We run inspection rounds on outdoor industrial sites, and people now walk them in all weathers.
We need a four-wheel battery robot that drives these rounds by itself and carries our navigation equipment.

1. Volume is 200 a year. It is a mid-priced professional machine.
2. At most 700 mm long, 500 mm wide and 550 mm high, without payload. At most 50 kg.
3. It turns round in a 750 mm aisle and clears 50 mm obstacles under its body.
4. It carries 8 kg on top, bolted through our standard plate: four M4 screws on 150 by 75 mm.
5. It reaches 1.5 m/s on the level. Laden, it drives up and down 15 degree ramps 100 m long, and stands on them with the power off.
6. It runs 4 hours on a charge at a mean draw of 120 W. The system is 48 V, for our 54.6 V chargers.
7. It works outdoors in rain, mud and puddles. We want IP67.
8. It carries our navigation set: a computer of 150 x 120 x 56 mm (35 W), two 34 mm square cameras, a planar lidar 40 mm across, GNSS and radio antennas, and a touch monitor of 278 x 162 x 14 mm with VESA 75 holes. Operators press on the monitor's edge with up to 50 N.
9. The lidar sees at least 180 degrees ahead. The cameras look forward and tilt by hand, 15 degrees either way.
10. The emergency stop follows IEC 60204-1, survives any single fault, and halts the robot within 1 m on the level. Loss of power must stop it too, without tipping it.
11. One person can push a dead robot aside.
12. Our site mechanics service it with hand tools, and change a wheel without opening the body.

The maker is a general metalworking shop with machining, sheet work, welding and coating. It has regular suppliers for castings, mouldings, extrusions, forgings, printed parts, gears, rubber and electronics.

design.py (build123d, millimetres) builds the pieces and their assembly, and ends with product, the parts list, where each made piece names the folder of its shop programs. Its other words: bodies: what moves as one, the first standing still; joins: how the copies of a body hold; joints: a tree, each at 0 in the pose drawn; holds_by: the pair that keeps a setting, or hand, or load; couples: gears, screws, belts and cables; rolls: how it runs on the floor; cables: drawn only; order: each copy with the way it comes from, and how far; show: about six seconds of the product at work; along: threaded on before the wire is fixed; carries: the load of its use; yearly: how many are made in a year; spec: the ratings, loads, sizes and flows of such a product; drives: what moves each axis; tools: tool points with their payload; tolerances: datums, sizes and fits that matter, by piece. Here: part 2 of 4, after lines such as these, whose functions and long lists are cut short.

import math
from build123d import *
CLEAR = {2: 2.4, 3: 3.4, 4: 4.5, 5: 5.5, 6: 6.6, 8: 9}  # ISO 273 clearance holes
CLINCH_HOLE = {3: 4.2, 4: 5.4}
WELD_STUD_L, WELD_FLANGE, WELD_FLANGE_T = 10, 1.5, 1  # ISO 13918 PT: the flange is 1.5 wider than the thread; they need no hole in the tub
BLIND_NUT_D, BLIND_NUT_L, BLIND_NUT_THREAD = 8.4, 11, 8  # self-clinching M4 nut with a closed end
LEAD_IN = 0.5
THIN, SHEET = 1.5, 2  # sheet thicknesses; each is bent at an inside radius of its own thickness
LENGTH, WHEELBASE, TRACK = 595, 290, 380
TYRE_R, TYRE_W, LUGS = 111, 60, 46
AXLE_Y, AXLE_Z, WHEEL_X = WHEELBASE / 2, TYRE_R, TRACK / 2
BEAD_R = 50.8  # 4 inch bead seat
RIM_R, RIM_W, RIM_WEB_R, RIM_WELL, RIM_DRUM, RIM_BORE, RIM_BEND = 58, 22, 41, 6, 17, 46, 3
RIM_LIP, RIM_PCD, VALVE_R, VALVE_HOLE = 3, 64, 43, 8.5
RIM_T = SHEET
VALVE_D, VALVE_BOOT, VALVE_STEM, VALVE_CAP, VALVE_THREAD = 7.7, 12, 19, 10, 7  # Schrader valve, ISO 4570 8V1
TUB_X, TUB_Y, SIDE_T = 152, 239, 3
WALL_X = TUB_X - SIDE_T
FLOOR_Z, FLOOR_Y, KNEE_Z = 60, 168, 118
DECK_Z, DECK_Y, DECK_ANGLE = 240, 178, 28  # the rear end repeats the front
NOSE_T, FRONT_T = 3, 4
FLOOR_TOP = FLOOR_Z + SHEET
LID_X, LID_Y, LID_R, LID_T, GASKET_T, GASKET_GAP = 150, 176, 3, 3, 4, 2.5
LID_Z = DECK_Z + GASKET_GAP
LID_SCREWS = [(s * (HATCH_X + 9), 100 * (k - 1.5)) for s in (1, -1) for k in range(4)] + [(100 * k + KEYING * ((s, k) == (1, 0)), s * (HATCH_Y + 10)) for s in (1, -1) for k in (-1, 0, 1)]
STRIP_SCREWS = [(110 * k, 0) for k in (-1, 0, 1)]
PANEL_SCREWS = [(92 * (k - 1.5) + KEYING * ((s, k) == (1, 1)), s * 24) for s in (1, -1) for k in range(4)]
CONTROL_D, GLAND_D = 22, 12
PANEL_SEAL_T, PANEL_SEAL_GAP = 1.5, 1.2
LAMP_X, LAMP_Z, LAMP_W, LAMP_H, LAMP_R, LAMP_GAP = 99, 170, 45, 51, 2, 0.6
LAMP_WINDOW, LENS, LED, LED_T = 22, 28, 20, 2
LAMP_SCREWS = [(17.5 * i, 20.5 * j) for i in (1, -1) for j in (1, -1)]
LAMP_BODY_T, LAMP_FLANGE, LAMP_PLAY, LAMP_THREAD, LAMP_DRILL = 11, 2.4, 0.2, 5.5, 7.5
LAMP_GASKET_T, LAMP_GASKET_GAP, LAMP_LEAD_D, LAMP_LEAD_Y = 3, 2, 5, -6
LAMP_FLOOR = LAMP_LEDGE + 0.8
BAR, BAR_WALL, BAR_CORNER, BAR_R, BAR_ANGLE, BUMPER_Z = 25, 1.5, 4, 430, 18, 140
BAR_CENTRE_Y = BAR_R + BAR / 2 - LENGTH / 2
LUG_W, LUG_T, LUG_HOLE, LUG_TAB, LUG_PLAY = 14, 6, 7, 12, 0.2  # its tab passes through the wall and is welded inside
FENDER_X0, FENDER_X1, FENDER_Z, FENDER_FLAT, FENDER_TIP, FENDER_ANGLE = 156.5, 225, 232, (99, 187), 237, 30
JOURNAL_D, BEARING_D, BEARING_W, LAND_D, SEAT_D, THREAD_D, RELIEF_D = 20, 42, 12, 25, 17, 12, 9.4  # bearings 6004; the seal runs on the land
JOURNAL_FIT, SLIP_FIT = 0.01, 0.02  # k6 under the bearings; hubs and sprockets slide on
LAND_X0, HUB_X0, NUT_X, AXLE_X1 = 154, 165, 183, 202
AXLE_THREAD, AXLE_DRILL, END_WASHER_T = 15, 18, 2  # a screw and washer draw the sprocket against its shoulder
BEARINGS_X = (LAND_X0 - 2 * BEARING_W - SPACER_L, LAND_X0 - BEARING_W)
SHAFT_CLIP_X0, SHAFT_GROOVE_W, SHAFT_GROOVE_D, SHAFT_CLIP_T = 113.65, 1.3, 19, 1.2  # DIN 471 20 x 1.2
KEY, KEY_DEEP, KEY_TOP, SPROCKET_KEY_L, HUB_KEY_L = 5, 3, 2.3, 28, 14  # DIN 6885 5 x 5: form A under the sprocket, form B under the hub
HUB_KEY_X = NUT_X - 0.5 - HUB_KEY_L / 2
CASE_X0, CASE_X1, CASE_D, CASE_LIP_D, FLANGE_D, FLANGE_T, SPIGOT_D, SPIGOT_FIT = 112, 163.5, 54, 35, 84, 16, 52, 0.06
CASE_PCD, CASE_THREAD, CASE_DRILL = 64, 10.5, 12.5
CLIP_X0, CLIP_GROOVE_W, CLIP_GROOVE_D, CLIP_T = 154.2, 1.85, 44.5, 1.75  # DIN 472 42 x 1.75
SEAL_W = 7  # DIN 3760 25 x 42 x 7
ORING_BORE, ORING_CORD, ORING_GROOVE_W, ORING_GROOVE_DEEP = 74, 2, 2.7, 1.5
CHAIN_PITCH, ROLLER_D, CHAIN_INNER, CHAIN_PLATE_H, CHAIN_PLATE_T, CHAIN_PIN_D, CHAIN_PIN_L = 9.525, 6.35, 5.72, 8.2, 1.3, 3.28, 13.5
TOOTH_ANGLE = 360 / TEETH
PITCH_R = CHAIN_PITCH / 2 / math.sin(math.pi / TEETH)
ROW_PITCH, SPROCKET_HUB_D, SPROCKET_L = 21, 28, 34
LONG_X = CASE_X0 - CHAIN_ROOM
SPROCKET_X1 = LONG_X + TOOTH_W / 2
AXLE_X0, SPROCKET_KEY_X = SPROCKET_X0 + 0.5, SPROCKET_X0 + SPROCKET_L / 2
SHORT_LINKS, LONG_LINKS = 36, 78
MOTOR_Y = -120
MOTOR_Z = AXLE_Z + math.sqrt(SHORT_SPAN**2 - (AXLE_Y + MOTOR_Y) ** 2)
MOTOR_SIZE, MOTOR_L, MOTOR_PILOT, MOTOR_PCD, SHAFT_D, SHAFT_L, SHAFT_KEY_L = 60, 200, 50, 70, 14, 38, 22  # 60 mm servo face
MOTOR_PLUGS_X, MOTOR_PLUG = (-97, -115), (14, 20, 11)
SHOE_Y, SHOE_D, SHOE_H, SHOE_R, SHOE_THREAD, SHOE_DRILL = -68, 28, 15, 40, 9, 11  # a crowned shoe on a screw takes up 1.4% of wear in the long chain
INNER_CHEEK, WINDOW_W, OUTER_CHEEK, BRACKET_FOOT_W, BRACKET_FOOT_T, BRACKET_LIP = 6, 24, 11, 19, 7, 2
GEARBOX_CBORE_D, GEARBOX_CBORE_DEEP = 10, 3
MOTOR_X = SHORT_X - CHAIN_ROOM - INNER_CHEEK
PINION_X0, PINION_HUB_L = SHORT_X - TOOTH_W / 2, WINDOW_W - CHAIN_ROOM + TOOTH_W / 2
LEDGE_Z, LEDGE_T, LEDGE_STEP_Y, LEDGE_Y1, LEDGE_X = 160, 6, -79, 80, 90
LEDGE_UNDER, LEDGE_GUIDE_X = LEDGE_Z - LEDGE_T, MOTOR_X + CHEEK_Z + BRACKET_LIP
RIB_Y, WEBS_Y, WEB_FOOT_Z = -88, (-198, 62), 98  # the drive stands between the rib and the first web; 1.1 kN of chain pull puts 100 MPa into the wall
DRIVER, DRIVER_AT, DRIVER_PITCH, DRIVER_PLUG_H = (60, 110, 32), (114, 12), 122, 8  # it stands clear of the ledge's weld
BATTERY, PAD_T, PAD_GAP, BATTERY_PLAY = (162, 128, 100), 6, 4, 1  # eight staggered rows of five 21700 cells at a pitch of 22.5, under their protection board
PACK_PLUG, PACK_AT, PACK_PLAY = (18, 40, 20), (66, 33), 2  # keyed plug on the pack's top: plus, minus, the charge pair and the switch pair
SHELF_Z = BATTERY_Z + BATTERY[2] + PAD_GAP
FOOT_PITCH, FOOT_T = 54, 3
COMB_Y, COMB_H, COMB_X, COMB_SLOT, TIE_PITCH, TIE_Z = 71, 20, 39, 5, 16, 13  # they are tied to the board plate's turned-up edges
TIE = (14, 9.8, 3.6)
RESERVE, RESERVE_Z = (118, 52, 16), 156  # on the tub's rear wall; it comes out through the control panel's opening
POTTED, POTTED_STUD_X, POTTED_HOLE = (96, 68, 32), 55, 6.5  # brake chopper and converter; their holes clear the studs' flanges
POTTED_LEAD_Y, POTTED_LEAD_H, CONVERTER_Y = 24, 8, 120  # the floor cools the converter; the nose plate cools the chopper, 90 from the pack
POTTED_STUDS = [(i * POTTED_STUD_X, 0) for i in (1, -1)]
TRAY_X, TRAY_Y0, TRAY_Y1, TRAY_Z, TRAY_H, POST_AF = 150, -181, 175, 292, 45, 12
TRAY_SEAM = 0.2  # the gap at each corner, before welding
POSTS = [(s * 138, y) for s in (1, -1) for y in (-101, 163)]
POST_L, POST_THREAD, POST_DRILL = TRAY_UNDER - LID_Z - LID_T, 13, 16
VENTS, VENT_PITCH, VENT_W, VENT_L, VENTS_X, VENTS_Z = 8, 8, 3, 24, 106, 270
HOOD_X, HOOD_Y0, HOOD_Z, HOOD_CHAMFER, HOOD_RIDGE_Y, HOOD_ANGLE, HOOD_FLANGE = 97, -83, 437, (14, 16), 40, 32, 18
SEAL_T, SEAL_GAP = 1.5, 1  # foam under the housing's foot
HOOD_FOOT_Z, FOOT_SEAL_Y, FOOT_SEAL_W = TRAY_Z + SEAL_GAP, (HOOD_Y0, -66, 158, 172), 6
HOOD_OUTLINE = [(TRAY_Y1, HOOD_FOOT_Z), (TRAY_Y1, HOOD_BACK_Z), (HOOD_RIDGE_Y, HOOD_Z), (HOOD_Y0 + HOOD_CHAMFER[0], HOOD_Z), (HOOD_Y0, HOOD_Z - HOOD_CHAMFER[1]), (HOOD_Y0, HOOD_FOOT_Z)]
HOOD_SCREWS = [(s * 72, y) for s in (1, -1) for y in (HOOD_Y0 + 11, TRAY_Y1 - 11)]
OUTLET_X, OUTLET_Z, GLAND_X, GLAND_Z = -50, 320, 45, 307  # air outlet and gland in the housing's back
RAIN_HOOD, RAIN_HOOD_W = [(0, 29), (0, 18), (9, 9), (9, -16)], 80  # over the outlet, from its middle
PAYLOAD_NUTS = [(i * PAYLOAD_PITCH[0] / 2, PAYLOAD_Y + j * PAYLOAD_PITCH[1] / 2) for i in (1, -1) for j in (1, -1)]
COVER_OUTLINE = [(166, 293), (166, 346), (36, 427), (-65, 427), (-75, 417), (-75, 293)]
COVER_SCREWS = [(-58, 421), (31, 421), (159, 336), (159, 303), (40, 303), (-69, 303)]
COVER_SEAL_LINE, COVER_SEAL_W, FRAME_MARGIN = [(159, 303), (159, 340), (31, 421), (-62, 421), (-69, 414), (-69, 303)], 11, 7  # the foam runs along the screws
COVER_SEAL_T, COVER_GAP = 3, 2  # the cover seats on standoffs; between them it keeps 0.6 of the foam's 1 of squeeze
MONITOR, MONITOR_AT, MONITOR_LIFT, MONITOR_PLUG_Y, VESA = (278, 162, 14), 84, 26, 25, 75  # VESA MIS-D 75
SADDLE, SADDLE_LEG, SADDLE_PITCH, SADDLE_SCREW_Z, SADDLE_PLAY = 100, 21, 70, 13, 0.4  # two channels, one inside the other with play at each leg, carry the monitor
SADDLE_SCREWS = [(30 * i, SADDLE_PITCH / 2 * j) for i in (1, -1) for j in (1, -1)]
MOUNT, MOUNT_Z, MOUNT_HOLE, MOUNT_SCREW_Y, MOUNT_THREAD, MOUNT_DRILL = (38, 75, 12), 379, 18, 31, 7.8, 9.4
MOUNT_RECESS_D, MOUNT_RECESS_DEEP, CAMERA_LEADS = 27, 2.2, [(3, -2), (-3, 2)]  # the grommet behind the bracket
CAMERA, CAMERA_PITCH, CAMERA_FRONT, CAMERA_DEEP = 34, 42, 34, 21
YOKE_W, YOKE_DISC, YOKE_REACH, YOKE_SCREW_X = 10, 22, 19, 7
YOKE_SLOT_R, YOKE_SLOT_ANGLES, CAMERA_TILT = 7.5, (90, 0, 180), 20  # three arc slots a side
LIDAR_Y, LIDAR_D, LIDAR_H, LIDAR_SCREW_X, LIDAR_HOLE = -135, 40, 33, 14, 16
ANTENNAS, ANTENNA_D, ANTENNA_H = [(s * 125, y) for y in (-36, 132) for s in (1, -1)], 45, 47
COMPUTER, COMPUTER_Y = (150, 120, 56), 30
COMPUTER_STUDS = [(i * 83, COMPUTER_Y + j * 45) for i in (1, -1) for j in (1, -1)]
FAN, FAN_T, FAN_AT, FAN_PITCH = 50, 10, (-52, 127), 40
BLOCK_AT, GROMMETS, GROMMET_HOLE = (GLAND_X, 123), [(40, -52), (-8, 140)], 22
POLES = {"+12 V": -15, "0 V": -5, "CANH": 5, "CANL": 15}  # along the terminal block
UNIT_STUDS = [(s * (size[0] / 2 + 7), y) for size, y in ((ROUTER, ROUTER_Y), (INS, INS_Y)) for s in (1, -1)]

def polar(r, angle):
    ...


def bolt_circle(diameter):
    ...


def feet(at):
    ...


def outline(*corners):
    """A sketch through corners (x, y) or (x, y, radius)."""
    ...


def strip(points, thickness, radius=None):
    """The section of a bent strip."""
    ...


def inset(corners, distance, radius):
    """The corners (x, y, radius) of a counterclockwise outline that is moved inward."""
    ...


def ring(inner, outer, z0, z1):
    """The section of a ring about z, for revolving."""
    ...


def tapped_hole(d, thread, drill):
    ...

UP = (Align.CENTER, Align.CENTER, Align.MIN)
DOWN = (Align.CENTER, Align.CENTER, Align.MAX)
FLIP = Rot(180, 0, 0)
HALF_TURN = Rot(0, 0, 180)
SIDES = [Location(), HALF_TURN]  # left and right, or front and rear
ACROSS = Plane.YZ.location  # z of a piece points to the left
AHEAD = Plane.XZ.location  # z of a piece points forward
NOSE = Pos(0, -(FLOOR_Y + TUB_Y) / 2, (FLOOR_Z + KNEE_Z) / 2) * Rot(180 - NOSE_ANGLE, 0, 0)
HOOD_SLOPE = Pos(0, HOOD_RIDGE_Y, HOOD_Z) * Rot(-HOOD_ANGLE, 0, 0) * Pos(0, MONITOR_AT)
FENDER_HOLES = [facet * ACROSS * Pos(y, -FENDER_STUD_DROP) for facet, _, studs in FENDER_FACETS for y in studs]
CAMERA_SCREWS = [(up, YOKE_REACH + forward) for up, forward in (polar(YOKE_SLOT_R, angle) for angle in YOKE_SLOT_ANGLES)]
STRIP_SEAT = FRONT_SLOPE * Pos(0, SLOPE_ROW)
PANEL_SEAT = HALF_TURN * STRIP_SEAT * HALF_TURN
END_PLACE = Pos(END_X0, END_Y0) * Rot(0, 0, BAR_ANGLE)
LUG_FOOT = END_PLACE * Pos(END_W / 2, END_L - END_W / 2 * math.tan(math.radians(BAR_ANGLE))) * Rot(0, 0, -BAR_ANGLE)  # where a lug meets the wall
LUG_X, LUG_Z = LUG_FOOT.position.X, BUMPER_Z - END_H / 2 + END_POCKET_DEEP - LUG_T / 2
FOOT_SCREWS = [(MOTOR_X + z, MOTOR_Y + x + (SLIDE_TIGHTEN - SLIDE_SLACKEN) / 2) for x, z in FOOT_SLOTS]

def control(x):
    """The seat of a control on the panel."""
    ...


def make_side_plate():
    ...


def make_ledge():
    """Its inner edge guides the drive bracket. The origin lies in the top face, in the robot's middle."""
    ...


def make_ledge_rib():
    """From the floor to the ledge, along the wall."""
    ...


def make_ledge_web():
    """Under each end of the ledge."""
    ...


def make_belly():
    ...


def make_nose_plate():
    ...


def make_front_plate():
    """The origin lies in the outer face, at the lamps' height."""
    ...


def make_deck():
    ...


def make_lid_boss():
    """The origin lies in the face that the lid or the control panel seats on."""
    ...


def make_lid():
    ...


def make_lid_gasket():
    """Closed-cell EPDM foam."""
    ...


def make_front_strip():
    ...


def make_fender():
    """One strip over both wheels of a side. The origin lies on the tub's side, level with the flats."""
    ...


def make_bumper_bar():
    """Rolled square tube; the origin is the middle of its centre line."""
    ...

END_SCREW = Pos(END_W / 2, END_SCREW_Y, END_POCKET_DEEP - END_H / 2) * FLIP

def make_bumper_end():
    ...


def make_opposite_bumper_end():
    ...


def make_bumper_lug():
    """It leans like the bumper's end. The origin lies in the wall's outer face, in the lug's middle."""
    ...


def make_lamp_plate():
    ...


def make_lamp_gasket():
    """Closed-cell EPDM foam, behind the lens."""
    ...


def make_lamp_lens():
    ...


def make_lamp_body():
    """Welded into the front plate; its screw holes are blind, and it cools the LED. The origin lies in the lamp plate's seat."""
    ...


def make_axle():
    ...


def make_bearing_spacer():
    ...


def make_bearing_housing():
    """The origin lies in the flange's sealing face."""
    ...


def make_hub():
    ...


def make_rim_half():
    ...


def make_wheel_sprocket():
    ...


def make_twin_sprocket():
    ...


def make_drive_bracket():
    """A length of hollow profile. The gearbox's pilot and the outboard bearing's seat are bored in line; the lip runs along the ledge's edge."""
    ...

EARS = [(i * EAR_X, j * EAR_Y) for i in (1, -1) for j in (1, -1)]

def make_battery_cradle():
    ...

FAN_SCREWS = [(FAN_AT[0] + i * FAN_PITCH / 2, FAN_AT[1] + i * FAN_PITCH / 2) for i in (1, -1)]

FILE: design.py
LIDAR_SCREWS = [(s * LIDAR_SCREW_X, LIDAR_Y) for s in (1, -1)]


def make_tray():
    """The origin lies in the top face. The front and back walls lap the sides."""
    # The corners are welded and ground flush; the beads are left off
    bend, skirt = 2 * THIN, -TRAY_H
    middle, length = (TRAY_Y0 + TRAY_Y1) / 2, TRAY_Y1 - TRAY_Y0
    with BuildPart() as piece:
        extrude(Plane.YZ * strip([(TRAY_Y1, skirt), (TRAY_Y1, 0), (TRAY_Y0, 0), (TRAY_Y0, skirt)], THIN), TRAY_X - bend, both=True)
        extrude(Plane.XZ.offset(-middle) * strip([(TRAY_X, skirt), (TRAY_X, 0), (-TRAY_X, 0), (-TRAY_X, skirt)], THIN), length / 2 - bend, both=True)
        with Locations((0, TRAY_Y0 + THIN / 2, skirt), (0, TRAY_Y1 - THIN / 2, skirt)):
            Box(2 * TRAY_X, THIN, TRAY_H - bend - 0.5, align=UP)
        with Locations(*[(s * (TRAY_X - THIN / 2), middle, skirt) for s in (1, -1)]):
            Box(THIN, length - 2 * (THIN + TRAY_SEAM), TRAY_H - bend - 0.5, align=UP)
        with BuildSketch(Plane.XZ.offset(-TRAY_Y0)):
            with Locations((VENTS_X, VENTS_Z - TRAY_Z), (-VENTS_X, VENTS_Z - TRAY_Z)):
                with GridLocations(VENT_PITCH, 0, VENTS, 1):
                    SlotOverall(VENT_L, VENT_W, rotation=90)
        extrude(amount=-THIN, mode=Mode.SUBTRACT)
        with BuildSketch():
            for spots, d in ((POSTS, CLEAR[6]), (ANTENNAS, GLAND_D + 0.4), (LIDAR_SCREWS, CLEAR[3]), ([(0, LIDAR_Y)], LIDAR_HOLE), (HOOD_SCREWS, CLEAR[4]), (COMPUTER_STUDS + UNIT_STUDS + feet(BLOCK_AT), 4),
                             (GROMMETS, GROMMET_HOLE), ([FAN_AT], FAN - 6), (FAN_SCREWS, CLINCH_HOLE[3])):
                with Locations(*spots):
                    Circle(d / 2)
        extrude(amount=-THIN, mode=Mode.SUBTRACT)
    return piece.part


def make_tray_post():
    with BuildPart() as piece:
        with BuildSketch():
            RegularPolygon(POST_AF / 2, 6, major_radius=False)
        extrude(amount=POST_L)
        with Locations(Pos(0, 0, POST_L), FLIP):
            add(tapped_hole(6, POST_THREAD, POST_DRILL), mode=Mode.SUBTRACT)
    return piece.part


def on_tray(corners):
    return [(y, z - TRAY_Z, *rest) for y, z, *rest in corners]


MOUNT_FACE = Pos(0, HOOD_Y0, MOUNT_Z) * AHEAD
GLAND_SEAT = Pos(GLAND_X, TRAY_Y1, GLAND_Z) * HALF_TURN * AHEAD


def make_housing_shell():
    """Front, roof and back in one strip. The origin lies on the tray."""
    down = Pos(0, 0, -TRAY_Z)
    with BuildPart() as piece:
        extrude(Plane.YZ * strip(on_tray([(TRAY_Y1 - HOOD_FLANGE, HOOD_FOOT_Z), *HOOD_OUTLINE, (HOOD_Y0 + HOOD_FLANGE, HOOD_FOOT_Z)]), THIN), HOOD_X - SHEET, both=True)
        for seats, d in (([Pos(*spot, HOOD_FOOT_Z + THIN) for spot in HOOD_SCREWS] + [Pos(*spot, HOOD_Z) for spot in PAYLOAD_NUTS], CLINCH_HOLE[4]), ([MOUNT_FACE], GROMMET_HOLE), ([MOUNT_FACE * Pos(0, s * MOUNT_SCREW_Y) for s in (1, -1)], CLEAR[4]),
                         ([HOOD_SLOPE * Pos(*spot) for spot in SADDLE_SCREWS], CLINCH_HOLE[4]), ([HOOD_SLOPE * Pos(0, MONITOR_PLUG_Y)], GROMMET_HOLE), ([GLAND_SEAT], GLAND_D + 0.4)):
            with Locations(*[down * seat for seat in seats]):
                Hole(d / 2, THIN)
        with BuildSketch(Plane.XZ.offset(-TRAY_Y1)):
            with Locations((OUTLET_X, OUTLET_Z - TRAY_Z)):
                with GridLocations(VENT_PITCH, 0, VENTS, 1):
                    SlotOverall(VENT_L, VENT_W, rotation=90)
        extrude(amount=THIN, mode=Mode.SUBTRACT)
    return piece.part


def make_rain_hood():
    """Over the air outlet, open below. The origin lies in the outlet's middle."""
    with BuildPart() as piece:
        extrude(Plane.YZ * strip(RAIN_HOOD, THIN), RAIN_HOOD_W / 2, both=True)
    return piece.part


FOOT_SEAL = [[(x, y0, 3), (x, y1, 3), (-x, y1, 3), (-x, y0, 3)] for x, y0, y1 in ((HOOD_X + SEAL_GAP, *FOOT_SEAL_Y[::3]), (HOOD_X + SEAL_GAP - FOOT_SEAL_W, *FOOT_SEAL_Y[1:3]))]  # outside, inside
COVER_SEAL = [inset(on_tray(COVER_SEAL_LINE), s * COVER_SEAL_W / 2, 3) for s in (-1, 1)]  # outside, inside


def make_housing_gasket():
    """Self-adhesive closed-cell EPDM foam, under the housing's foot."""
    with BuildPart() as piece:
        extrude(outline(*FOOT_SEAL[0]), SEAL_T)
        extrude(outline(*FOOT_SEAL[1]), SEAL_T, mode=Mode.SUBTRACT)
        with Locations(*HOOD_SCREWS):
            Hole(CLEAR[4] / 2)
    return piece.part


def make_cover_gasket():
    """Self-adhesive closed-cell EPDM foam, under a side cover."""
    with BuildPart() as piece:
        extrude(outline(*COVER_SEAL[0]), COVER_SEAL_T)
        extrude(outline(*COVER_SEAL[1]), COVER_SEAL_T, mode=Mode.SUBTRACT)
        with Locations(*on_tray(COVER_SCREWS)):
            Hole(CLEAR[4] / 2)
    return piece.part


def make_housing_frame():
    with BuildPart() as piece:
        extrude(outline(*on_tray([(*corner, 2 * THIN) for corner in HOOD_OUTLINE])), SHEET)
        extrude(outline(*inset(on_tray(COVER_SEAL_LINE), FRAME_MARGIN, 3)), SHEET, mode=Mode.SUBTRACT)
        with Locations(*on_tray(COVER_SCREWS)):
            Hole(CLINCH_HOLE[3] / 2)
    return piece.part


def make_side_cover():
    """Coated in high gloss."""
    with BuildPart() as piece:
        extrude(outline(*on_tray([(*corner, 1) for corner in COVER_OUTLINE])), SHEET)
        with Locations(*on_tray(COVER_SCREWS)):
            Hole(CLEAR[3] / 2)
    return piece.part


VESA_SCREWS = [(i * VESA / 2, j * VESA / 2) for i in (1, -1) for j in (1, -1)]
SADDLE_SEATS = [Pos(s * SADDLE / 2, j * SADDLE_PITCH / 2, SADDLE_SCREW_Z) * Rot(0, s * 90, 0) for s in (1, -1) for j in (1, -1)]


def make_roof_bracket():
    x = SADDLE / 2 - SHEET - SADDLE_PLAY
    with BuildPart() as piece:
        extrude(Plane.XZ * strip([(-x, SADDLE_LEG), (-x, 0), (x, 0), (x, SADDLE_LEG)], SHEET), SADDLE / 2, both=True)
        for spots, d in ((SADDLE_SCREWS, CLEAR[4]), ([(0, MONITOR_PLUG_Y)], GROMMET_HOLE + 6), (SADDLE_SEATS[:2], CLINCH_HOLE[4])):
            with Locations(*spots):
                Hole(d / 2)
    return piece.part


def make_display_bracket():
    x, foot = SADDLE / 2, MONITOR_LIFT - SADDLE_LEG
    with BuildPart() as piece:
        extrude(Plane.XZ * strip([(x, foot), (x, MONITOR_LIFT), (-x, MONITOR_LIFT), (-x, foot)], SHEET), SADDLE / 2, both=True)
        for spots, d in ((VESA_SCREWS, CLEAR[4]), ([(0, MONITOR_PLUG_Y)], GROMMET_HOLE), (SADDLE_SEATS[:2], CLEAR[4])):
            with Locations(*spots):
                Hole(d / 2)
    return piece.part


YOKE_SCREWS = [(i * YOKE_SCREW_X, j * CAMERA_PITCH / 2) for j in (1, -1) for i in (1, -1)]
YOKE_THREAD, YOKE_DRILL = 6, 8


def make_camera_bracket():
    with BuildPart() as piece:
        Box(*MOUNT, align=UP)
        Hole(MOUNT_HOLE / 2)
        Cylinder(MOUNT_RECESS_D / 2, MOUNT_RECESS_DEEP, align=UP, mode=Mode.SUBTRACT)
        with Locations(*[(x, y, MOUNT[2]) for x, y in YOKE_SCREWS]):
            add(tapped_hole(3, YOKE_THREAD, YOKE_DRILL), mode=Mode.SUBTRACT)
        with Locations(*[Pos(0, s * MOUNT_SCREW_Y) * FLIP for s in (1, -1)]):
            add(tapped_hole(4, MOUNT_THREAD, MOUNT_DRILL), mode=Mode.SUBTRACT)
    return piece.part


def make_camera_yoke():
    x = CAMERA / 2 + THIN
    with BuildPart() as piece:
        extrude(Plane.XZ * strip([(-x, YOKE_REACH), (-x, 0), (x, 0), (x, YOKE_REACH)], THIN), YOKE_W / 2, both=True)
        with BuildSketch(Plane.YZ.offset(CAMERA / 2), Plane.YZ.offset(-x)):
            with Locations((0, YOKE_REACH)):
                Circle(YOKE_DISC / 2)
        extrude(amount=THIN)
        with BuildSketch(Plane.YZ):
            for angle in YOKE_SLOT_ANGLES:
                SlotArc(Edge.make_circle(YOKE_SLOT_R, Plane((0, YOKE_REACH)), angle - CAMERA_TILT, angle + CAMERA_TILT), CLEAR[2])
        extrude(amount=x, both=True, mode=Mode.SUBTRACT)
        with Locations((YOKE_SCREW_X, 0), (-YOKE_SCREW_X, 0)):
            Hole(CLEAR[3] / 2)
    return piece.part


# ---------------------------------------------------------------- bought units

TYRE_CAVITY = [(BEAD_R, 11), (60, 15), (80, 23.5), (96, 16), (101.5, 8.5), (103, 0)]  # half of it: (radius, from the middle)
TREAD_DROP, SIDEWALL_R = 9, 84
VENT_RIBS, VENT_RIB_R, VENT_RIB_W = 8, (72, 81), 1.2  # where the mould vents


def make_tyre():
    """2.50-4 lug tyre: staggered cross grooves beside a middle rib, radial flutes in the upper sidewalls and vent ribs below them."""
    side, shoulder = TYRE_W / 2, TYRE_R - TREAD_DROP
    with BuildPart() as piece:
        with BuildSketch(Plane.XZ):
            with BuildLine():
                Polyline((TYRE_R - 0.8, 0), (TYRE_R - 0.8, 0.6), (TYRE_R, 1))
                ThreePointArc((TYRE_R, 1), (TYRE_R - 2.2, 13), (shoulder, side - 5))
                Polyline((shoulder, side - 5), (SIDEWALL_R + 1, side - 0.5), (SIDEWALL_R, side), (SIDEWALL_R - 1, side - 0.8))
                ThreePointArc((SIDEWALL_R - 1, side - 0.8), (75, side - 1), (68, side - 3))
                Polyline((68, side - 3), (66.5, side - 2.8), (66, side - 3.8), (RIM_R + 2, RIM_W + 1.5), (RIM_R, RIM_W), (BEAD_R + 1.3, RIM_DRUM + 0.9), (BEAD_R, RIM_DRUM - 1.6), *TYRE_CAVITY[:2])
                ThreePointArc(*TYRE_CAVITY[1:4])
                ThreePointArc(*TYRE_CAVITY[3:])
                mirror(about=Plane.XZ)
            make_face()
        revolve(axis=Axis.Z)
        with BuildPart(mode=Mode.PRIVATE) as groove:
            extrude(Plane.XZ * outline((TYRE_R + 1, 6), (TYRE_R - 4, 7), (TYRE_R - 7, 16), (shoulder - 5, side - 6), (shoulder - 8, side), (TYRE_R + 1, side)), 6, both=True)
            extrude(Plane.YZ * outline((0.8, 6), (2.8, 6), (1.2, 14), (2.2, side), (-2, side), (-2.6, 14)), TYRE_R + 1, mode=Mode.INTERSECT)
        with BuildPart(mode=Mode.PRIVATE) as flute:
            extrude(Plane.XZ * outline((SIDEWALL_R + 2, side), (SIDEWALL_R + 3, side - 2.2), (shoulder + 2, side - 6.4), (shoulder + 2, side)), 1, both=True)
        step = 360 / LUGS
        faces = [Location(), Rot(0, 0, step / 2) * FLIP]
        with Locations(*[face * Rot(0, 0, k * step) for face in faces for k in range(LUGS)]):
            add(groove.part, mode=Mode.SUBTRACT)
        with Locations(*[face * Rot(0, 0, (k + part) * step) for face in faces for k in range(LUGS) for part in (0.35, 0.65)]):
            add(flute.part, mode=Mode.SUBTRACT)
        with BuildPart(mode=Mode.PRIVATE) as rib:
            extrude(Plane.XZ * outline((VENT_RIB_R[0], side - 3), (VENT_RIB_R[1], side - 3), (VENT_RIB_R[1], side), (VENT_RIB_R[0], side - 0.7)), VENT_RIB_W / 2, both=True)
        with Locations(*[face * Rot(0, 0, k * 360 / VENT_RIBS) for face in faces for k in range(VENT_RIBS)]):
            add(rib.part)
    return piece.part


def make_inner_tube():
    air = [(60.7, 14), (80, 22.3), (95.2, 15.1), (100.4, 8.1), (101.8, 0)]
    with BuildPart() as piece:
        with BuildSketch(Plane.XZ):
            for bead, crown, mode in (([(VALVE_R - 1, 0), (BEAD_R + 0.2, RIM_WELL - 0.3), (BEAD_R + 0.2, 11)], TYRE_CAVITY[1:], Mode.ADD),
                                      ([(VALVE_R + 5, 0), (BEAD_R + 1.5, 5), (BEAD_R + 1.5, 10.2)], air, Mode.SUBTRACT)):
                with BuildLine():
                    Polyline(*bead, crown[0])
                    ThreePointArc(*crown[:3])
                    ThreePointArc(*crown[2:])
                    mirror(about=Plane.XZ)
                make_face(mode=mode)
        revolve(axis=Axis.Z)
        with Locations((VALVE_R, 0)):
            Cylinder(VALVE_HOLE / 2 - 0.1, VALVE_BOOT, align=UP)
    return piece.part


def make_valve_cap():
    with BuildPart() as piece:
        Cylinder(4.8, VALVE_CAP, align=UP)
        fillet(piece.edges().sort_by(Axis.Z)[-1], 1.5)
        Cylinder(VALVE_D / 2, VALVE_THREAD, align=UP, mode=Mode.SUBTRACT)
    return piece.part


def chain_track(wheels):
    """A chain's way counterclockwise round wheels (y, z, radius); a negative radius presses on it from outside.
    For each wheel: its centre, radius, the heading at which the chain arrives, its wrap, the pitches in that wrap, and those in the straight after it."""
    straights = []
    for (y0, z0, r0), (y1, z1, r1) in zip(wheels, wheels[1:] + wheels[:1]):
        span = math.hypot(y1 - y0, z1 - z0)
        lean = math.asin((r1 - r0) / span)
        straights.append((math.degrees(math.atan2(z1 - z0, y1 - y0) - lean), span * math.cos(lean) / CHAIN_PITCH))
    track = []
    for (y, z, r), (arrives, _), (leaves, straight) in zip(wheels, straights[-1:] + straights, straights):
        wrap = (leaves - arrives) % 360 - 360 * (r < 0)
        track.append((Vector(y, z), r, arrives, wrap, wrap / TOOTH_ANGLE if r > 0 else math.radians(wrap) * r / CHAIN_PITCH, straight))
    return track


def roller_spots(wheels, turn):
    """The rollers' centres, when the first wheel stands at that turn."""
    track, spots = chain_track(wheels), []
    along = (0.5 + (turn + 90 - track[0][2]) / TOOTH_ANGLE) % 1
    for centre, r, arrives, wrap, wrapped, straight in track:
        while along < wrapped + straight:
            heading = arrives + wrap * min(along / wrapped, 1)
            spots.append(centre + Vector(*polar(r, heading - 90)) + Vector(*polar(max(along - wrapped, 0) * CHAIN_PITCH, heading)))
            along += 1
        along -= wrapped + straight
    return spots


def long_loop(shoe_z):
    """shoe_z: the height of the shoe's crown."""
    return [(-AXLE_Y, AXLE_Z, PITCH_R), (AXLE_Y, AXLE_Z, PITCH_R), (SHOE_Y, shoe_z + SHOE_R, -math.hypot(SHOE_R + CHAIN_PLATE_H / 2, CHAIN_PITCH / 2))]


def taut_shoe():
    """The height at which the shoe takes up the long chain's slack."""
    low, high = AXLE_Z, AXLE_Z + PITCH_R
    while high - low > 1e-6:
        middle = (low + high) / 2
        low, high = (middle, high) if sum(row[4] + row[5] for row in chain_track(long_loop(middle))) > LONG_LINKS else (low, middle)
    return high


SHOE_Z = taut_shoe()
NEAR_TURN = -2.5 * TOOTH_ANGLE  # the nearer axle stands half a tooth out of step with its motor
FAR_TURN = NEAR_TURN + (5 - WHEELBASE / CHAIN_PITCH % 1) * TOOTH_ANGLE


def chain(spots):
    pairs = list(zip(spots, spots[1:] + spots[:1]))
    with BuildPart() as piece:
        for d, length in ((ROLLER_D, CHAIN_INNER), (CHAIN_PIN_D, CHAIN_PIN_L)):
            with BuildSketch():
                with Locations(*spots):
                    Circle(d / 2)
            extrude(amount=length / 2, both=True)
        for layer in (0, 1):  # inner and outer plates
            z = CHAIN_INNER / 2 + layer * CHAIN_PLATE_T
            with BuildSketch(Plane.XY.offset(z), Plane.XY.offset(-z - CHAIN_PLATE_T)):
                with Locations(*[Pos((a + b) / 2) * Rot(0, 0, math.degrees(math.atan2((b - a).Y, (b - a).X))) for a, b in pairs[layer::2]]):
                    SlotCenterToCenter(CHAIN_PITCH, CHAIN_PLATE_H - 0.4 * layer)
            extrude(amount=CHAIN_PLATE_T)
    return piece.part


def make_short_chain():
    return chain(roller_spots([(MOTOR_Y, MOTOR_Z, PITCH_R), (-AXLE_Y, AXLE_Z, PITCH_R)], 0))


def make_long_chain():
    return chain(roller_spots(long_loop(SHOE_Z), NEAR_TURN))


def make_gearmotor():
    """Planetary gearbox, servo motor, brake and encoder in line; the mounting face is z = 0."""
    with BuildPart() as piece:
        for z, length, corner in ((0, 12, 3), (58, 22, 3), (80, 85, 8), (165, MOTOR_L - 165, 11)):
            with BuildSketch(Plane.XY.offset(-z)) as section:
                Rectangle(MOTOR_SIZE, MOTOR_SIZE)
                chamfer(section.vertices(), corner / 2 if corner == 3 else corner)
            extrude(amount=-length)
        Cylinder(MOTOR_SIZE / 2 - 0.5, 60, align=DOWN)
        Cylinder(MOTOR_PILOT / 2 - 0.02, 3, align=UP)
        Cylinder(17.1 / 2, 40, mode=Mode.SUBTRACT)
        with Locations(*bolt_circle(MOTOR_PCD)):
            Cylinder(5 / 2, 10, align=DOWN, mode=Mode.SUBTRACT)
        with Locations(*[(0, MOTOR_SIZE / 2, x - MOTOR_X) for x in MOTOR_PLUGS_X]):  # keyed angle plugs on top: motor and brake; encoder
            Box(MOTOR_PLUG[1], MOTOR_PLUG[2], MOTOR_PLUG[0], align=(Align.CENTER, Align.MIN, Align.CENTER))
    return piece.part


def make_gearmotor_shaft():
    with BuildPart() as piece:
        r, shoulder = (SHAFT_D - SLIP_FIT) / 2, PINION_X0 - MOTOR_X
        revolve(Plane.XZ * outline((0, -19.9), (8.5, -19.9), (8.5, shoulder), (r, shoulder), (r, SHAFT_L - LEAD_IN), (r - LEAD_IN, SHAFT_L), (0, SHAFT_L)), Axis.Z)
        with BuildSketch(Plane.YZ):  # its key
            with Locations((0, SHAFT_L - 1 - SHAFT_KEY_L / 2)):
                SlotOverall(SHAFT_KEY_L, KEY - SLIP_FIT, rotation=90)
        extrude(amount=SHAFT_D / 2 + KEY - KEY_DEEP)
    return piece.part


def make_key():
    with BuildPart() as piece:
        with BuildSketch(Plane.YZ):
            SlotOverall(SPROCKET_KEY_L, KEY, rotation=90)
        extrude(amount=KEY)
    return piece.part


def make_hub_key():
    with BuildPart() as piece:
        Box(KEY, KEY, HUB_KEY_L, align=(Align.MIN, Align.CENTER, Align.CENTER))
    return piece.part


def plain_ring(inner, outer, height):
    with BuildPart() as piece:
        revolve(ring(inner, outer, 0, height), Axis.Z)
    return piece.part


def make_circlip():
    with BuildPart() as piece:
        with BuildSketch():
            Circle(CLIP_GROOVE_D / 2)
            with Locations((1, 0)):
                Circle(19.4, mode=Mode.SUBTRACT)
            with Locations((19, 4.5), (19, -4.5)):
                Circle(2.4)
                Circle(1.1, mode=Mode.SUBTRACT)
            with Locations((20, 0)):
                Rectangle(10, 4.6, mode=Mode.SUBTRACT)
        extrude(amount=CLIP_T)
    return piece.part


def make_shaft_circlip():
    with BuildPart() as piece:
        with BuildSketch():
            with Locations((-0.6, 0)):
                Circle(11.5)
            with Locations((11.3, 2.8), (11.3, -2.8)):
                Circle(2.2)
                Circle(1, mode=Mode.SUBTRACT)
            Circle(SHAFT_GROOVE_D / 2, mode=Mode.SUBTRACT)
            with Locations((11, 0)):
                Rectangle(8, 1.6, mode=Mode.SUBTRACT)
        extrude(amount=SHAFT_CLIP_T)
    return piece.part


def make_lip_seal():
    """The closed back is z = 0, toward the bearing; the sprung lip points outward, so that water presses it shut, and a second lip keeps in the grease."""
    r0, r1 = LAND_D / 2 - 0.15, BEARING_D / 2 + 0.1
    with BuildPart() as piece:
        revolve(Plane.XZ * outline((r1 - 2, SEAL_W), (r1, SEAL_W), (r1, 1), (r1 - 0.5, 0), (r0 + 1, 0), (r0, 0.3), (r0, 0.7), (r0 + 1, 1.5), (r0 + 1, 3), (r0, 4.6), (r0, 5), (r0 + 1, SEAL_W - 1), (r0 + 3, SEAL_W - 1),
                                   (r0 + 3, 2), (r1 - 2, 2)), Axis.Z)
    return piece.part


def make_o_ring():
    with BuildPart() as piece:
        Torus((ORING_BORE + ORING_CORD) / 2, ORING_CORD / 2)
    return piece.part


def make_led():
    """Chip-on-board lamp; its lead leaves at the back."""
    with BuildPart() as piece:
        with BuildSketch():
            RectangleRounded(LED, LED, 3)
        extrude(amount=LED_T - 0.6)
        Cylinder(8, LED_T, align=UP)
    return piece.part


def make_lead_bush():
    r, length = LAMP_LEAD_D / 2 + 0.1, LAMP_BODY_T - LAMP_FLOOR - 1
    with BuildPart() as piece:
        revolve(Plane.XZ * outline((1.4, -1.5), (r + 1.5, -1.5), (r + 1.5, 0), (r, 0), (r, length - LEAD_IN), (r - LEAD_IN, length), (1.4, length)), Axis.Z)
    return piece.part


def make_battery():
    with BuildPart() as piece:
        Box(*BATTERY, align=UP)
        fillet(piece.edges().filter_by(Axis.Z), 5)
    return piece.part


def make_pack_plug():
    with BuildPart() as piece:
        Box(*PACK_PLUG, align=UP)
        chamfer(piece.edges().filter_by(Axis.Z).group_by(Axis.X)[-1], 3)
    return piece.part


def make_reserve_battery():
    """Eight AA cells side by side."""
    with BuildPart() as piece:
        Box(*RESERVE, align=UP)
        fillet(piece.edges().filter_by(Axis.Y), 7)
    return piece.part


def make_cable_tie():
    with BuildPart() as piece:
        with BuildSketch():
            RectangleRounded(*TIE[:2], 1.5)
            RectangleRounded(TIE[0] - 2, TIE[1] - 2, 0.5, mode=Mode.SUBTRACT)
            with Locations((0, -TIE[1] / 2 - 1)):
                Rectangle(6, 3)
        extrude(amount=TIE[2] / 2, both=True)
    return piece.part


def make_servo_driver():
    """Its sockets face up, along the edge that lies under the hatch."""
    with BuildPart() as piece:
        Box(*DRIVER, align=UP)
        Box(30, DRIVER_PITCH + 12, FOOT_T, align=UP)
        with Locations((0, DRIVER_PITCH / 2), (0, -DRIVER_PITCH / 2)):
            Hole(CLEAR[4] / 2)
        with Locations((-20, -20, DRIVER[2])):  # supply, control and brake release
            Box(12, 56, DRIVER_PLUG_H, align=UP)
        with Locations(*[(-x - DRIVER_AT[0], 28, DRIVER[2]) for x in MOTOR_PLUGS_X]):  # motor and brake; encoder
            Box(12, 24, DRIVER_PLUG_H, align=UP)
        with Locations(*[(10 + 6 * k, 0, DRIVER[2]) for k in range(4)]):
            Box(2, 96, 6, align=UP)
    return piece.part


def potted_unit():
    """A finned case with flying leads, on two studs."""
    with BuildPart() as piece:
        Box(*POTTED, align=UP)
        Box(2 * POTTED_STUD_X + 12, 30, FOOT_T, align=UP)
        with Locations(*POTTED_STUDS):
            Hole(POTTED_HOLE / 2)
        with Locations((0, POTTED_LEAD_Y, POTTED[2])):
            Box(64, 12, POTTED_LEAD_H, align=UP)
        with Locations(*[(8 * k, -10, POTTED[2]) for k in range(-5, 6)]):
            Box(2, 40, 6, align=UP)
    return piece.part


def footed(width):
    """The foot of a unit that stands on two M4 studs."""
    with BuildSketch() as foot:
        RectangleRounded(width, FOOT_PITCH + 11, 3)
        with Locations(*feet((0, 0))):
            Circle(CLEAR[4] / 2, mode=Mode.SUBTRACT)
    return foot.sketch


def make_precharge_unit():
    with BuildPart() as piece:
        extrude(footed(34), FOOT_T)
        Box(34, 40, 18, align=UP)
        with Locations((0, 14, 18), (0, -14, 18)):  # terminal strips
            Box(28, 10, 6, align=UP)
    return piece.part


def make_contactor():
    with BuildPart() as piece:
        extrude(footed(24), FOOT_T)
        Cylinder(19, 36, align=UP)
        with Locations((0, 9, 36), (0, -9, 36)):
            Box(22, 9, 6, align=UP)
    return piece.part

def make_blocking_diode():
    with BuildPart() as piece:
        extrude(footed(22), FOOT_T)
        Box(22, 40, 16, align=UP)
        with Locations(*[(4 * k, 0, 16) for k in range(-2, 3)]):
            Box(1.5, 16, 6, align=UP)
        with Locations((0, 14, 16), (0, -14, 16)):
            Cylinder(4, 8, align=UP)
    return piece.part


def make_fuse_holder():
    with BuildPart() as piece:
        extrude(footed(22), FOOT_T)
        Box(22, 40, 16, align=UP)
        with Locations((0, 0, 16)):
            Box(12, 14, 6, align=UP)
        with Locations((0, 14, 16), (0, -14, 16)):
            Cylinder(4, 8, align=UP)
    return piece.part


def make_terminal_bar():
    with BuildPart() as piece:
        extrude(footed(16), FOOT_T)
        Box(16, 42, 12, align=UP)
        with Locations(*[(0, 10 * (k - 1.5), 12) for k in range(4)]):
            Cylinder(3.5, 6, align=UP)
    return piece.part


def make_terminal_block():
    """Four poles with barriers between them, and two screws on each."""
    with BuildPart() as piece:
        extrude(footed(24), FOOT_T)
        Box(24, 42, 12, align=UP)
        with Locations(*[(x, y, 12) for y in POLES.values() for x in (6, -6)]):
            Cylinder(3.5, 6, align=UP)
        with Locations(*[(0, 10 * k, 12) for k in range(-2, 3)]):
            Box(24, 1.5, 6, align=UP)
    return piece.part


def make_receiver():
    with BuildPart() as piece:
        Box(18, 40, 12, align=UP)
        fillet(piece.edges().filter_by(Axis.Z), 2)
    return piece.part


def panel_part(d, behind, *front):
    """A round part that goes through a panel at z = 0; front is its outline (radius, height) outside."""
    with BuildPart() as piece:
        revolve(Plane.XZ * outline((0, -behind), (d / 2, -behind), (d / 2, 0), *front, (0, front[-1][1])), Axis.Z)
    return piece.part


CONTROL_L, STEM_L = 30, 10


def make_stop_button():
    return panel_part(CONTROL_D, CONTROL_L, (15, 0), (15, 7), (9, 7), (9, 13), (20, 13), (20, 20, 3), (10, 24))


def make_main_switch():
    with BuildPart() as piece:
        add(panel_part(CONTROL_D, CONTROL_L, (15, 0), (15, 6, 1), (11, 6), (11, 9)))
        with Locations((0, 0, 9)):
            Box(7, 26, 11, align=UP)
    return piece.part


def make_release_button():
    return panel_part(CONTROL_D, CONTROL_L, (15, 0), (15, 8, 1), (11, 8), (11, 7))


def make_charge_socket():
    return panel_part(CONTROL_D, CONTROL_L, (15, 0), (15, 3), (12, 3), (12, 14, 2), (6, 14))


PLUG_H = 26


def make_module_socket():
    """With the module's plug in it."""
    return panel_part(CONTROL_D, CONTROL_L, (15, 0), (15, 3), (11, 3), (11, 6), (12.5, 6), (12.5, 15), (9, 15), (6, PLUG_H))


def make_vent():
    return panel_part(GLAND_D, STEM_L, (9, 0), (9, 6, 2), (4, 6))


def make_aerial():
    return panel_part(GLAND_D, STEM_L, (9, 0), (9, 5), (5, 8), (4, 36, 2), (1, 36))


def make_gland():
    with BuildPart() as piece:
        add(panel_part(GLAND_D, 8, (6, 5.5), (8.4, 5.5), (8.4, 17, 5), (6, 22)))
        with BuildSketch():
            RegularPolygon(15 / 2, 6, major_radius=False)
        extrude(amount=3.5)
        Hole(3.1)
    return piece.part


def make_antenna():
    r = ANTENNA_D / 2
    with BuildPart() as piece:
        with BuildSketch(Plane.XZ):
            with BuildLine():
                Polyline((16, ANTENNA_H - 1), (15, ANTENNA_H), (0, ANTENNA_H), (0, -STEM_L), (GLAND_D / 2, -STEM_L), (GLAND_D / 2, 0), (r, 0), (r, 13), (r - 0.5, 14.5))
                ThreePointArc((r - 0.5, 14.5), (18, 29), (16, ANTENNA_H - 1))
            make_face()
        revolve(axis=Axis.Z)
    return piece.part


def make_lidar():
    with BuildPart() as piece:
        revolve(Plane.XZ * outline((0, 0), (LIDAR_D / 2, 0), (LIDAR_D / 2 - 2, LIDAR_H, 1.5), (0, LIDAR_H)), Axis.Z)
        with Locations((LIDAR_SCREW_X, 0), (-LIDAR_SCREW_X, 0)):
            Cylinder(3 / 2, 6, align=UP, mode=Mode.SUBTRACT)
    return piece.part


def make_camera():
    """The origin lies in the back of its yoke."""
    with BuildPart() as piece:
        with BuildSketch(Plane.XY.offset(CAMERA_FRONT)):
            RectangleRounded(CAMERA, CAMERA, 1)
        extrude(amount=-11.5)
        with Locations((0, 0, CAMERA_FRONT)):
            Box(CAMERA, 22, CAMERA_DEEP, align=DOWN)
            Box(24, 24, 3, align=UP)
            with Locations((0, 0, 3)):
                Cone(10, 6.5, 4, align=UP)
            with Locations((0, 0, 7)):
                Cylinder(7.5, 8, align=UP)
        with Locations(*[Pos(s * CAMERA / 2, y, z) * Rot(0, s * 90, 0) for s in (1, -1) for y, z in CAMERA_SCREWS]):
            Cylinder(2 / 2, 5, align=DOWN, mode=Mode.SUBTRACT)
    return piece.part


SCREEN, SCREEN_ROOM = (258, 145, 1), 1


def make_monitor():
    w, h, t = MONITOR
    with BuildPart() as piece:
        with BuildSketch():
            RectangleRounded(w, h, 1)
        extrude(amount=t)
        with Locations((0, 0, t)):
            Box(SCREEN[0] + 2 * SCREEN_ROOM, SCREEN[1] + 2 * SCREEN_ROOM, SCREEN[2], align=DOWN, mode=Mode.SUBTRACT)
        with Locations(*VESA_SCREWS):
            Cylinder(4 / 2, 8, align=UP, mode=Mode.SUBTRACT)
        heads = [Pos(i * 91, j * h / 2, t / 2) * Rot(-90 * j, 0, 0) for i in (1, -1) for j in (1, -1)] + [Pos(i * w / 2, j * 62, t / 2) * Rot(0, 90 * i, 0) for i in (1, -1) for j in (1, -1)]
        with Locations(*heads):  # the case's own sunk screws
            Cylinder(2.6, 0.6, align=DOWN, mode=Mode.SUBTRACT)
            Cylinder(2.1, 0.6, align=DOWN)
            Box(2.4, 0.6, 1, mode=Mode.SUBTRACT)
            Box(0.6, 2.4, 1, mode=Mode.SUBTRACT)
    return piece.part


def make_screen():
    with BuildPart() as piece:
        Box(*SCREEN, align=DOWN)
    return piece.part


def make_computer():
    w, d, h = COMPUTER
    with BuildPart() as piece:
        Box(w, d, h - 8, align=UP)
        Box(w + 30, d - 16, SHEET, align=UP)
        with Locations(*[(x, y - COMPUTER_Y) for x, y in COMPUTER_STUDS]):
            Hole(CLEAR[4] / 2)
        with Locations(*[(10 * k, 0, h - 8) for k in range(-7, 8)]):
            Box(3, d, 8, align=UP)
    return piece.part


def boxed_unit(size):
    """A case with an ear at each end."""
    with BuildPart() as piece:
        Box(*size, align=UP)
        fillet(piece.edges().filter_by(Axis.Z), 3)
        Box(size[0] + 26, 14, SHEET, align=UP)
        with Locations(*[(s * (size[0] / 2 + 7), 0) for s in (1, -1)]):
            Hole(CLEAR[4] / 2)
    return piece.part


def make_fan():
    with BuildPart() as piece:
        with BuildSketch():
            RectangleRounded(FAN, FAN, 4)
            Circle(FAN / 2 - 2, mode=Mode.SUBTRACT)
            Circle(11)
            with PolarLocations(17, 7):
                Rectangle(14, 1.5, rotation=20)
            with GridLocations(FAN_PITCH, FAN_PITCH, 2, 2):
                Circle(CLEAR[3] / 2, mode=Mode.SUBTRACT)
        extrude(amount=FAN_T)
    return piece.part


def grommet(bore, *spots):
    r = GROMMET_HOLE / 2
    with BuildPart() as piece:
        revolve(Plane.XZ * outline((0, 2), (r + 2, 2, 1), (r + 2, 0), (r, 0), (r, -THIN), (r + 1, -THIN), (r, -THIN - 2), (0, -THIN - 2)), Axis.Z)
        with Locations(*spots):
            Hole(bore / 2)
    return piece.part


def make_grommet():
    return grommet(GROMMET_HOLE - 4, (0, 0))


def make_roof_grommet():
    """It closes round the monitor's lead; the slit that lets the lead in is left off."""
    return grommet(5, (0, 0))


def make_camera_grommet():
    """It closes round both camera leads; the slits that let them in are left off."""
    return grommet(3, *CAMERA_LEADS)


# ---------------------------------------------------------------- fasteners

CAP_HEADS = {3: (5.5, 2.5), 6: (10, 5), 8: (13, 6)}  # ISO 4762: head, key
BUTTON_HEADS = {3: (5.7, 1.65, 2), 4: (7.6, 2.2, 2.5), 5: (9.5, 2.75, 3), 6: (10.5, 3.3, 4)}  # ISO 7380: head, height, key
FLANGE_NUTS = {4: (7, 4.3, 1.4, 10), 5: (8, 5, 1.8, 11.8)}  # DIN 6926: flats, height, nylon ring, flange


def hexagon(flats):
    with BuildSketch() as sketch:
        RegularPolygon(flats / 2, 6, major_radius=False)
    return sketch.sketch


def socket_screw(d, length, head, key, deep):
    """head: the corners (radius, z) from the shank up to the top face."""
    top, tip = head[-1][1], min(0.12 * d, 0.6)
    with BuildPart() as piece:
        revolve(Plane.XZ * outline((0, -length), (d / 2 - tip, -length), (d / 2, tip - length), *head, (0, top)), Axis.Z)
        extrude(Plane.XY.offset(top) * hexagon(key), -deep, mode=Mode.SUBTRACT)
    return piece.part


def cap_screw(d, length):
    head, key = CAP_HEADS[d]
    return socket_screw(d, length, [(d / 2, 0), (head / 2, 0), (head / 2, 0.9 * d), (0.45 * head, d)], key, 0.55 * d)


def button_screw(d, length):
    head, high, key = BUTTON_HEADS[d]
    return socket_screw(d, length, [(d / 2, 0), (head / 2, 0), (head / 2, 0.15 * high), (0.36 * head, 0.8 * high, 0.4 * head), (0.6 * key, high)], key, 0.6 * high)


def set_screw(d, length):
    return socket_screw(d, length, [(d / 2, 0)], d / 2, 0.39 * length)


def pan_screw(d, length):
    with BuildPart() as piece:
        revolve(Plane.XZ * outline((0, -length), (d / 2, -length), (d / 2, 0), (d, 0), (d, 0.8 * d, 0.45 * d), (0, 0.8 * d)), Axis.Z)
        with Locations((0, 0, 0.8 * d)):
            Box(d, d / 4, d, mode=Mode.SUBTRACT)
            Box(d / 4, d, d, mode=Mode.SUBTRACT)
    return piece.part


def flange_bolt(d, length, flats, high, flange):
    with BuildPart() as piece:
        extrude(hexagon(flats), high)
        revolve(Plane.XZ * outline((0, 0), (flats, 0), (flats, high - 0.4 * flats), (flats / 2, high), (0, high)), Axis.Z, mode=Mode.INTERSECT)
        revolve(Plane.XZ * outline((0, -length), (d / 2, -length), (d / 2, 0), (flange / 2, 0), (flange / 2, 1.1), (d / 2, 2.5), (0, 2.5)), Axis.Z)
    return piece.part


def nut(d, flats, high, collar=0):
    """collar: the height of a lock nut's nylon ring."""
    with BuildPart() as piece:
        extrude(hexagon(flats), high)
        if collar:
            revolve(Plane.XZ * outline((0, high), (0.47 * flats, high), (0.4 * flats, high + collar), (0, high + collar)), Axis.Z)
        Hole(d / 2)
    return piece.part


def flange_nut(d):
    flats, high, collar, flange = FLANGE_NUTS[d]
    with BuildPart() as piece:
        add(nut(d, flats, high, collar))
        revolve(Plane.XZ * outline((d / 2, 0), (flange / 2, 0), (flange / 2, 1), (d / 2, 2.2)), Axis.Z)
    return piece.part


def blind_nut():
    with BuildPart() as piece:
        Cylinder(BLIND_NUT_D / 2, BLIND_NUT_L, align=UP)
        Cylinder(CLINCH_HOLE[4] / 2, 0.9, align=DOWN)
        Cylinder(4 / 2, 2 * BLIND_NUT_THREAD, mode=Mode.SUBTRACT)
    return piece.part


def clinch_nut(d, body, high):
    with BuildPart() as piece:
        Cylinder(body / 2, high, align=UP)
        Cylinder(CLINCH_HOLE[d] / 2, 0.9, align=DOWN)
        Hole(d / 2)
    return piece.part


def stud(d, length):
    with BuildPart() as piece:
        Cylinder(d / 2, length, align=UP)
        chamfer(piece.edges().sort_by(Axis.Z)[-1], 0.1 * d)
    return piece.part


def weld_stud(d):
    with BuildPart() as piece:
        add(stud(d, WELD_STUD_L))
        Cylinder((d + WELD_FLANGE) / 2, WELD_FLANGE_T, align=UP)
    return piece.part


# ---------------------------------------------------------------- places

# Front left, rear left, rear right, front right: on each side first the axle that is nearer to the motor.
WHEEL_TURNS = [(-AXLE_Y, NEAR_TURN), (AXLE_Y, FAR_TURN)]
AXLE_SEATS = [side * Pos(0, y, AXLE_Z) * ACROSS for side in SIDES for y, _ in WHEEL_TURNS]
AXLES = [side * Pos(0, y, AXLE_Z) * ACROSS * Rot(0, 0, turn) for side in SIDES for y, turn in WHEEL_TURNS]
WHEELS = [axle * Pos(0, 0, WHEEL_X) * Rot(0, 0, 180 * k) for k, axle in enumerate(AXLES)]
SPROCKETS = [axle * Pos(0, 0, SPROCKET_X1) * FLIP for axle in AXLES]
MOTORS = [side * Pos(0, MOTOR_Y, MOTOR_Z) * ACROSS for side in SIDES]
LAMPS = [Pos(s * LAMP_X, -TUB_Y, LAMP_Z) * AHEAD for s in (1, -1)]
LAMP_SEATS = [lamp * Pos(0, 0, -SHEET) for lamp in LAMPS]
BUMPER_ENDS, OPPOSITE_ENDS = [[side * Pos(0, 0, BUMPER_Z) * Rot(0, turn, 0) * END_PLACE for side in SIDES] for turn in (0, 180)]
LUGS_AT = [side * Pos(0, 0, LUG_Z) * Rot(0, turn, 0) * LUG_FOOT for side in SIDES for turn in (0, 180)]
BUMPER_SCREW = (END_PLACE * END_SCREW).position
BUMPER_SEATS = [side * Pos(s * BUMPER_SCREW.X, BUMPER_SCREW.Y, LUG_Z - LUG_T / 2) * FLIP for side in SIDES for s in (1, -1)]
SHOES = [side * Pos(LONG_X, SHOE_Y, SHOE_Z + SHOE_H) for side in SIDES]
FENDER_STUDS = [side * Pos(TUB_X, 0, FENDER_Z) * hole for side in SIDES for hole in FENDER_HOLES]
CHOPPER_SEAT, CONVERTER_SEAT = NOSE * Pos(0, 0, -NOSE_T) * FLIP, Pos(0, CONVERTER_Y, FLOOR_TOP) * HALF_TURN
TIES = [side * Pos(x * TIE_PITCH, COMB_Y - SHEET - 1 + TIE[1] / 2, SHELF_Z + TIE_Z) for side, lanes in zip(SIDES, ((-1.5, -0.5, 0.5, 1.5), (-0.5, 1.5))) for x in lanes]
YOKES = [MOUNT_FACE * Pos(0, s * CAMERA_PITCH / 2, MOUNT[2]) for s in (1, -1)]
COVER_SEATS = [Pos(s * HOOD_X, y, z) * Rot(0, s * 90, 0) for s in (1, -1) for y, z in COVER_SCREWS]


def lift(z):
    return Pos(0, 0, z)


def sealed(x):
    """A rear control stands on its squeezed seal."""
    return control(x) * lift(PANEL_SEAL_GAP)


def level(spots, z, turn=Location()):
    return [Pos(x, y, z) * turn for x, y in spots]


def each(places, piece, *offsets):
    """Copies of a piece: one at each place, or one at each offset from each place."""
    return [place * offset * piece for place in places for offset in offsets or [Location()]]


if __name__ == "__main__":
    m4_clinch, m3_clinch, m4_stud, m4_nut = clinch_nut(4, 7.9, 2), clinch_nut(3, 6.3, 1.5), stud(4, 12), nut(4, 7, 3.2, 1.8)
    m4_screw, m3_screw, thin_nut = button_screw(4, 8), button_screw(3, 6), nut(GLAND_D, 18, 6)
    assembly = Compound(children=[
        *each(SIDES, make_side_plate(), ACROSS * lift(WALL_X)),  # Side plate
        lift(FLOOR_Z) * make_belly(),  # Belly-1
        NOSE * make_nose_plate(),  # Nose plate-1
        Pos(0, -TUB_Y, LAMP_Z) * AHEAD * make_front_plate(),  # Front plate-1
        lift(DECK_Z) * make_deck(),  # Deck-1
        *each(SIDES, make_ledge(), lift(LEDGE_Z)),  # Ledge
        *each(SIDES, make_ledge_rib(), Pos(WALL_X, RIB_Y + LEDGE_T / 2, LEDGE_UNDER) * AHEAD),  # Ledge rib
        *each(SIDES, make_ledge_web(), *[Pos(WALL_X, y + FRONT_T / 2, LEDGE_UNDER) * AHEAD for y in WEBS_Y]),  # Ledge web
        *each(LUGS_AT, make_bumper_lug()),  # Bumper lug
        lift(FLOOR_TOP) * make_battery_cradle(),  # Battery cradle-1
        *each(level(LID_SCREWS, LID_Z) + [PANEL_SEAT * spot for spot in level(PANEL_SCREWS, GASKET_GAP)], make_lid_boss()),  # Lid boss
        *each(level(EARS, SHELF_Z - THIN, FLIP), m4_clinch),  # Cradle nut
        *each([CHOPPER_SEAT, CONVERTER_SEAT], weld_stud(4), *level(POTTED_STUDS, 0)),  # Floor stud
        lift(DECK_Z + (GASKET_GAP - GASKET_T) / 2) * make_lid_gasket(),  # Lid gasket-1
        lift(LID_Z) * make_lid(),  # Lid-1
        *each(level(LID_SCREWS, LID_Z + LID_T), button_screw(4, 10)),  # Lid screw, thread lock
        STRIP_SEAT * make_front_strip(),  # Front strip-1
        *each([STRIP_SEAT], blind_nut(), *level(STRIP_SCREWS, -SHEET, FLIP)),  # Strip nut
        *each([STRIP_SEAT], m4_screw, *level(STRIP_SCREWS, SHEET)),  # Strip screw, thread lock
        *each(SIDES, make_fender(), Pos(TUB_X, 0, FENDER_Z)),  # Fender
        *each(FENDER_STUDS, weld_stud(5)),  # Fender stud
        *each(FENDER_STUDS, flange_nut(5), lift(SHEET)),  # Fender nut
        *each(SIDES, make_bumper_bar(), Pos(0, BAR_CENTRE_Y - BAR_R, BUMPER_Z)),  # Bumper bar
        *each(BUMPER_ENDS, make_bumper_end()),  # Bumper end
        *each(OPPOSITE_ENDS, make_opposite_bumper_end()),  # Opposite bumper end
        *each(BUMPER_SEATS, cap_screw(6, 12)),  # Bumper screw, thread lock
        *each(LAMPS, make_lamp_plate()),  # Lamp plate
        *each(LAMP_SEATS, make_lamp_gasket(), lift(-SHEET - (LAMP_GASKET_GAP + LAMP_GASKET_T) / 2)),  # Lamp gasket
        *each(LAMP_SEATS, make_lead_bush(), Pos(0, LAMP_LEAD_Y, -LAMP_BODY_T)),  # Lead bush
        *each(LAMP_SEATS, make_lamp_lens()),  # Lamp lens
        *each(LAMP_SEATS, make_lamp_body()),  # Lamp body
        *each(LAMP_SEATS, make_led(), lift(-LAMP_FLOOR)),  # LED
        *each(LAMPS, m3_screw, *level(LAMP_SCREWS, 0)),  # Lamp screw, nylon patch
        *each(AXLES, make_axle(), lift(AXLE_X0)),  # Axle
        *each(AXLES, make_key(), Pos(SEAT_D / 2 - KEY_DEEP, 0, SPROCKET_KEY_X)),  # Key
        *each(AXLES, make_hub_key(), Pos(SEAT_D / 2 - KEY_DEEP, 0, HUB_KEY_X)),  # Hub key
        *each(AXLES, plain_ring(JOURNAL_D, 27, BEARING_W), *map(lift, BEARINGS_X)),  # Bearing inner ring
        *each(AXLE_SEATS, plain_ring(27.4, BEARING_D, BEARING_W), *map(lift, BEARINGS_X)),  # Bearing outer ring
        *each(AXLES, make_bearing_spacer(), lift(BEARINGS_X[0] + BEARING_W)),  # Bearing spacer
        *each(AXLES, make_shaft_circlip(), lift(SHAFT_CLIP_X0)),  # Shaft circlip
        *each(AXLE_SEATS, make_bearing_housing(), lift(WALL_X)),  # Bearing housing
        *each(AXLE_SEATS, make_circlip(), lift(CLIP_X0)),  # Circlip
        *each(AXLE_SEATS, make_lip_seal(), lift(CASE_X1 - SEAL_W)),  # Lip seal
        *each(AXLE_SEATS, make_o_ring(), lift(WALL_X - ORING_GROOVE_DEEP / 2)),  # O-ring
        *each(AXLE_SEATS, cap_screw(6, 12), *level(bolt_circle(CASE_PCD), TUB_X)),  # Axle housing screw, thread lock
        *each(SPROCKETS[::2], make_twin_sprocket()),  # Twin sprocket
        *each(SPROCKETS[1::2], make_wheel_sprocket()),  # Wheel sprocket
        *each(SPROCKETS, plain_ring(6.6, 22, END_WASHER_T), lift(SPROCKET_L)),  # Sprocket washer
        *each(SPROCKETS, cap_screw(6, 16), lift(SPROCKET_L + END_WASHER_T)),  # Sprocket screw, thread lock
        *each(AXLES, make_hub(), lift(HUB_X0)),  # Hub
        *each(AXLES, plain_ring(13, 24, 2.5), lift(NUT_X)),  # Axle washer
        *each(AXLES, nut(THREAD_D, 18, 10.8, 3.6), lift(NUT_X + 2.5)),  # Axle nut
        *each(WHEELS, make_rim_half(), FLIP, Location()),  # Rim half
        *each(WHEELS, flange_bolt(6, 10, 10, 5.7, 14.2), *level(bolt_circle(RIM_PCD), RIM_T)),  # Rim bolt, thread lock
        *each(WHEELS, make_tyre()),  # Tyre
        *each(WHEELS, make_inner_tube()),  # Inner tube
        *each(WHEELS, plain_ring(4, VALVE_D, VALVE_STEM), Pos(VALVE_R, 0, VALVE_BOOT)),  # Valve stem
        *each(WHEELS, make_valve_cap(), Pos(VALVE_R, 0, VALVE_BOOT + VALVE_STEM - VALVE_THREAD)),  # Valve cap
        *each(MOTORS, make_gearmotor(), lift(MOTOR_X)),  # Gearmotor
        *each(MOTORS, make_gearmotor_shaft(), lift(MOTOR_X)),  # Gearmotor shaft
        *each(MOTORS, make_drive_bracket(), lift(MOTOR_X)),  # Drive bracket
        *each(MOTORS, button_screw(5, 12), *level(bolt_circle(MOTOR_PCD), MOTOR_X + INNER_CHEEK - GEARBOX_CBORE_DEEP)),  # Gearbox screw, thread lock
        *each(SIDES, plain_ring(8.4, 16, 1.6), *level(FOOT_SCREWS, LEDGE_Z + BRACKET_FOOT_T)),  # Drive washer
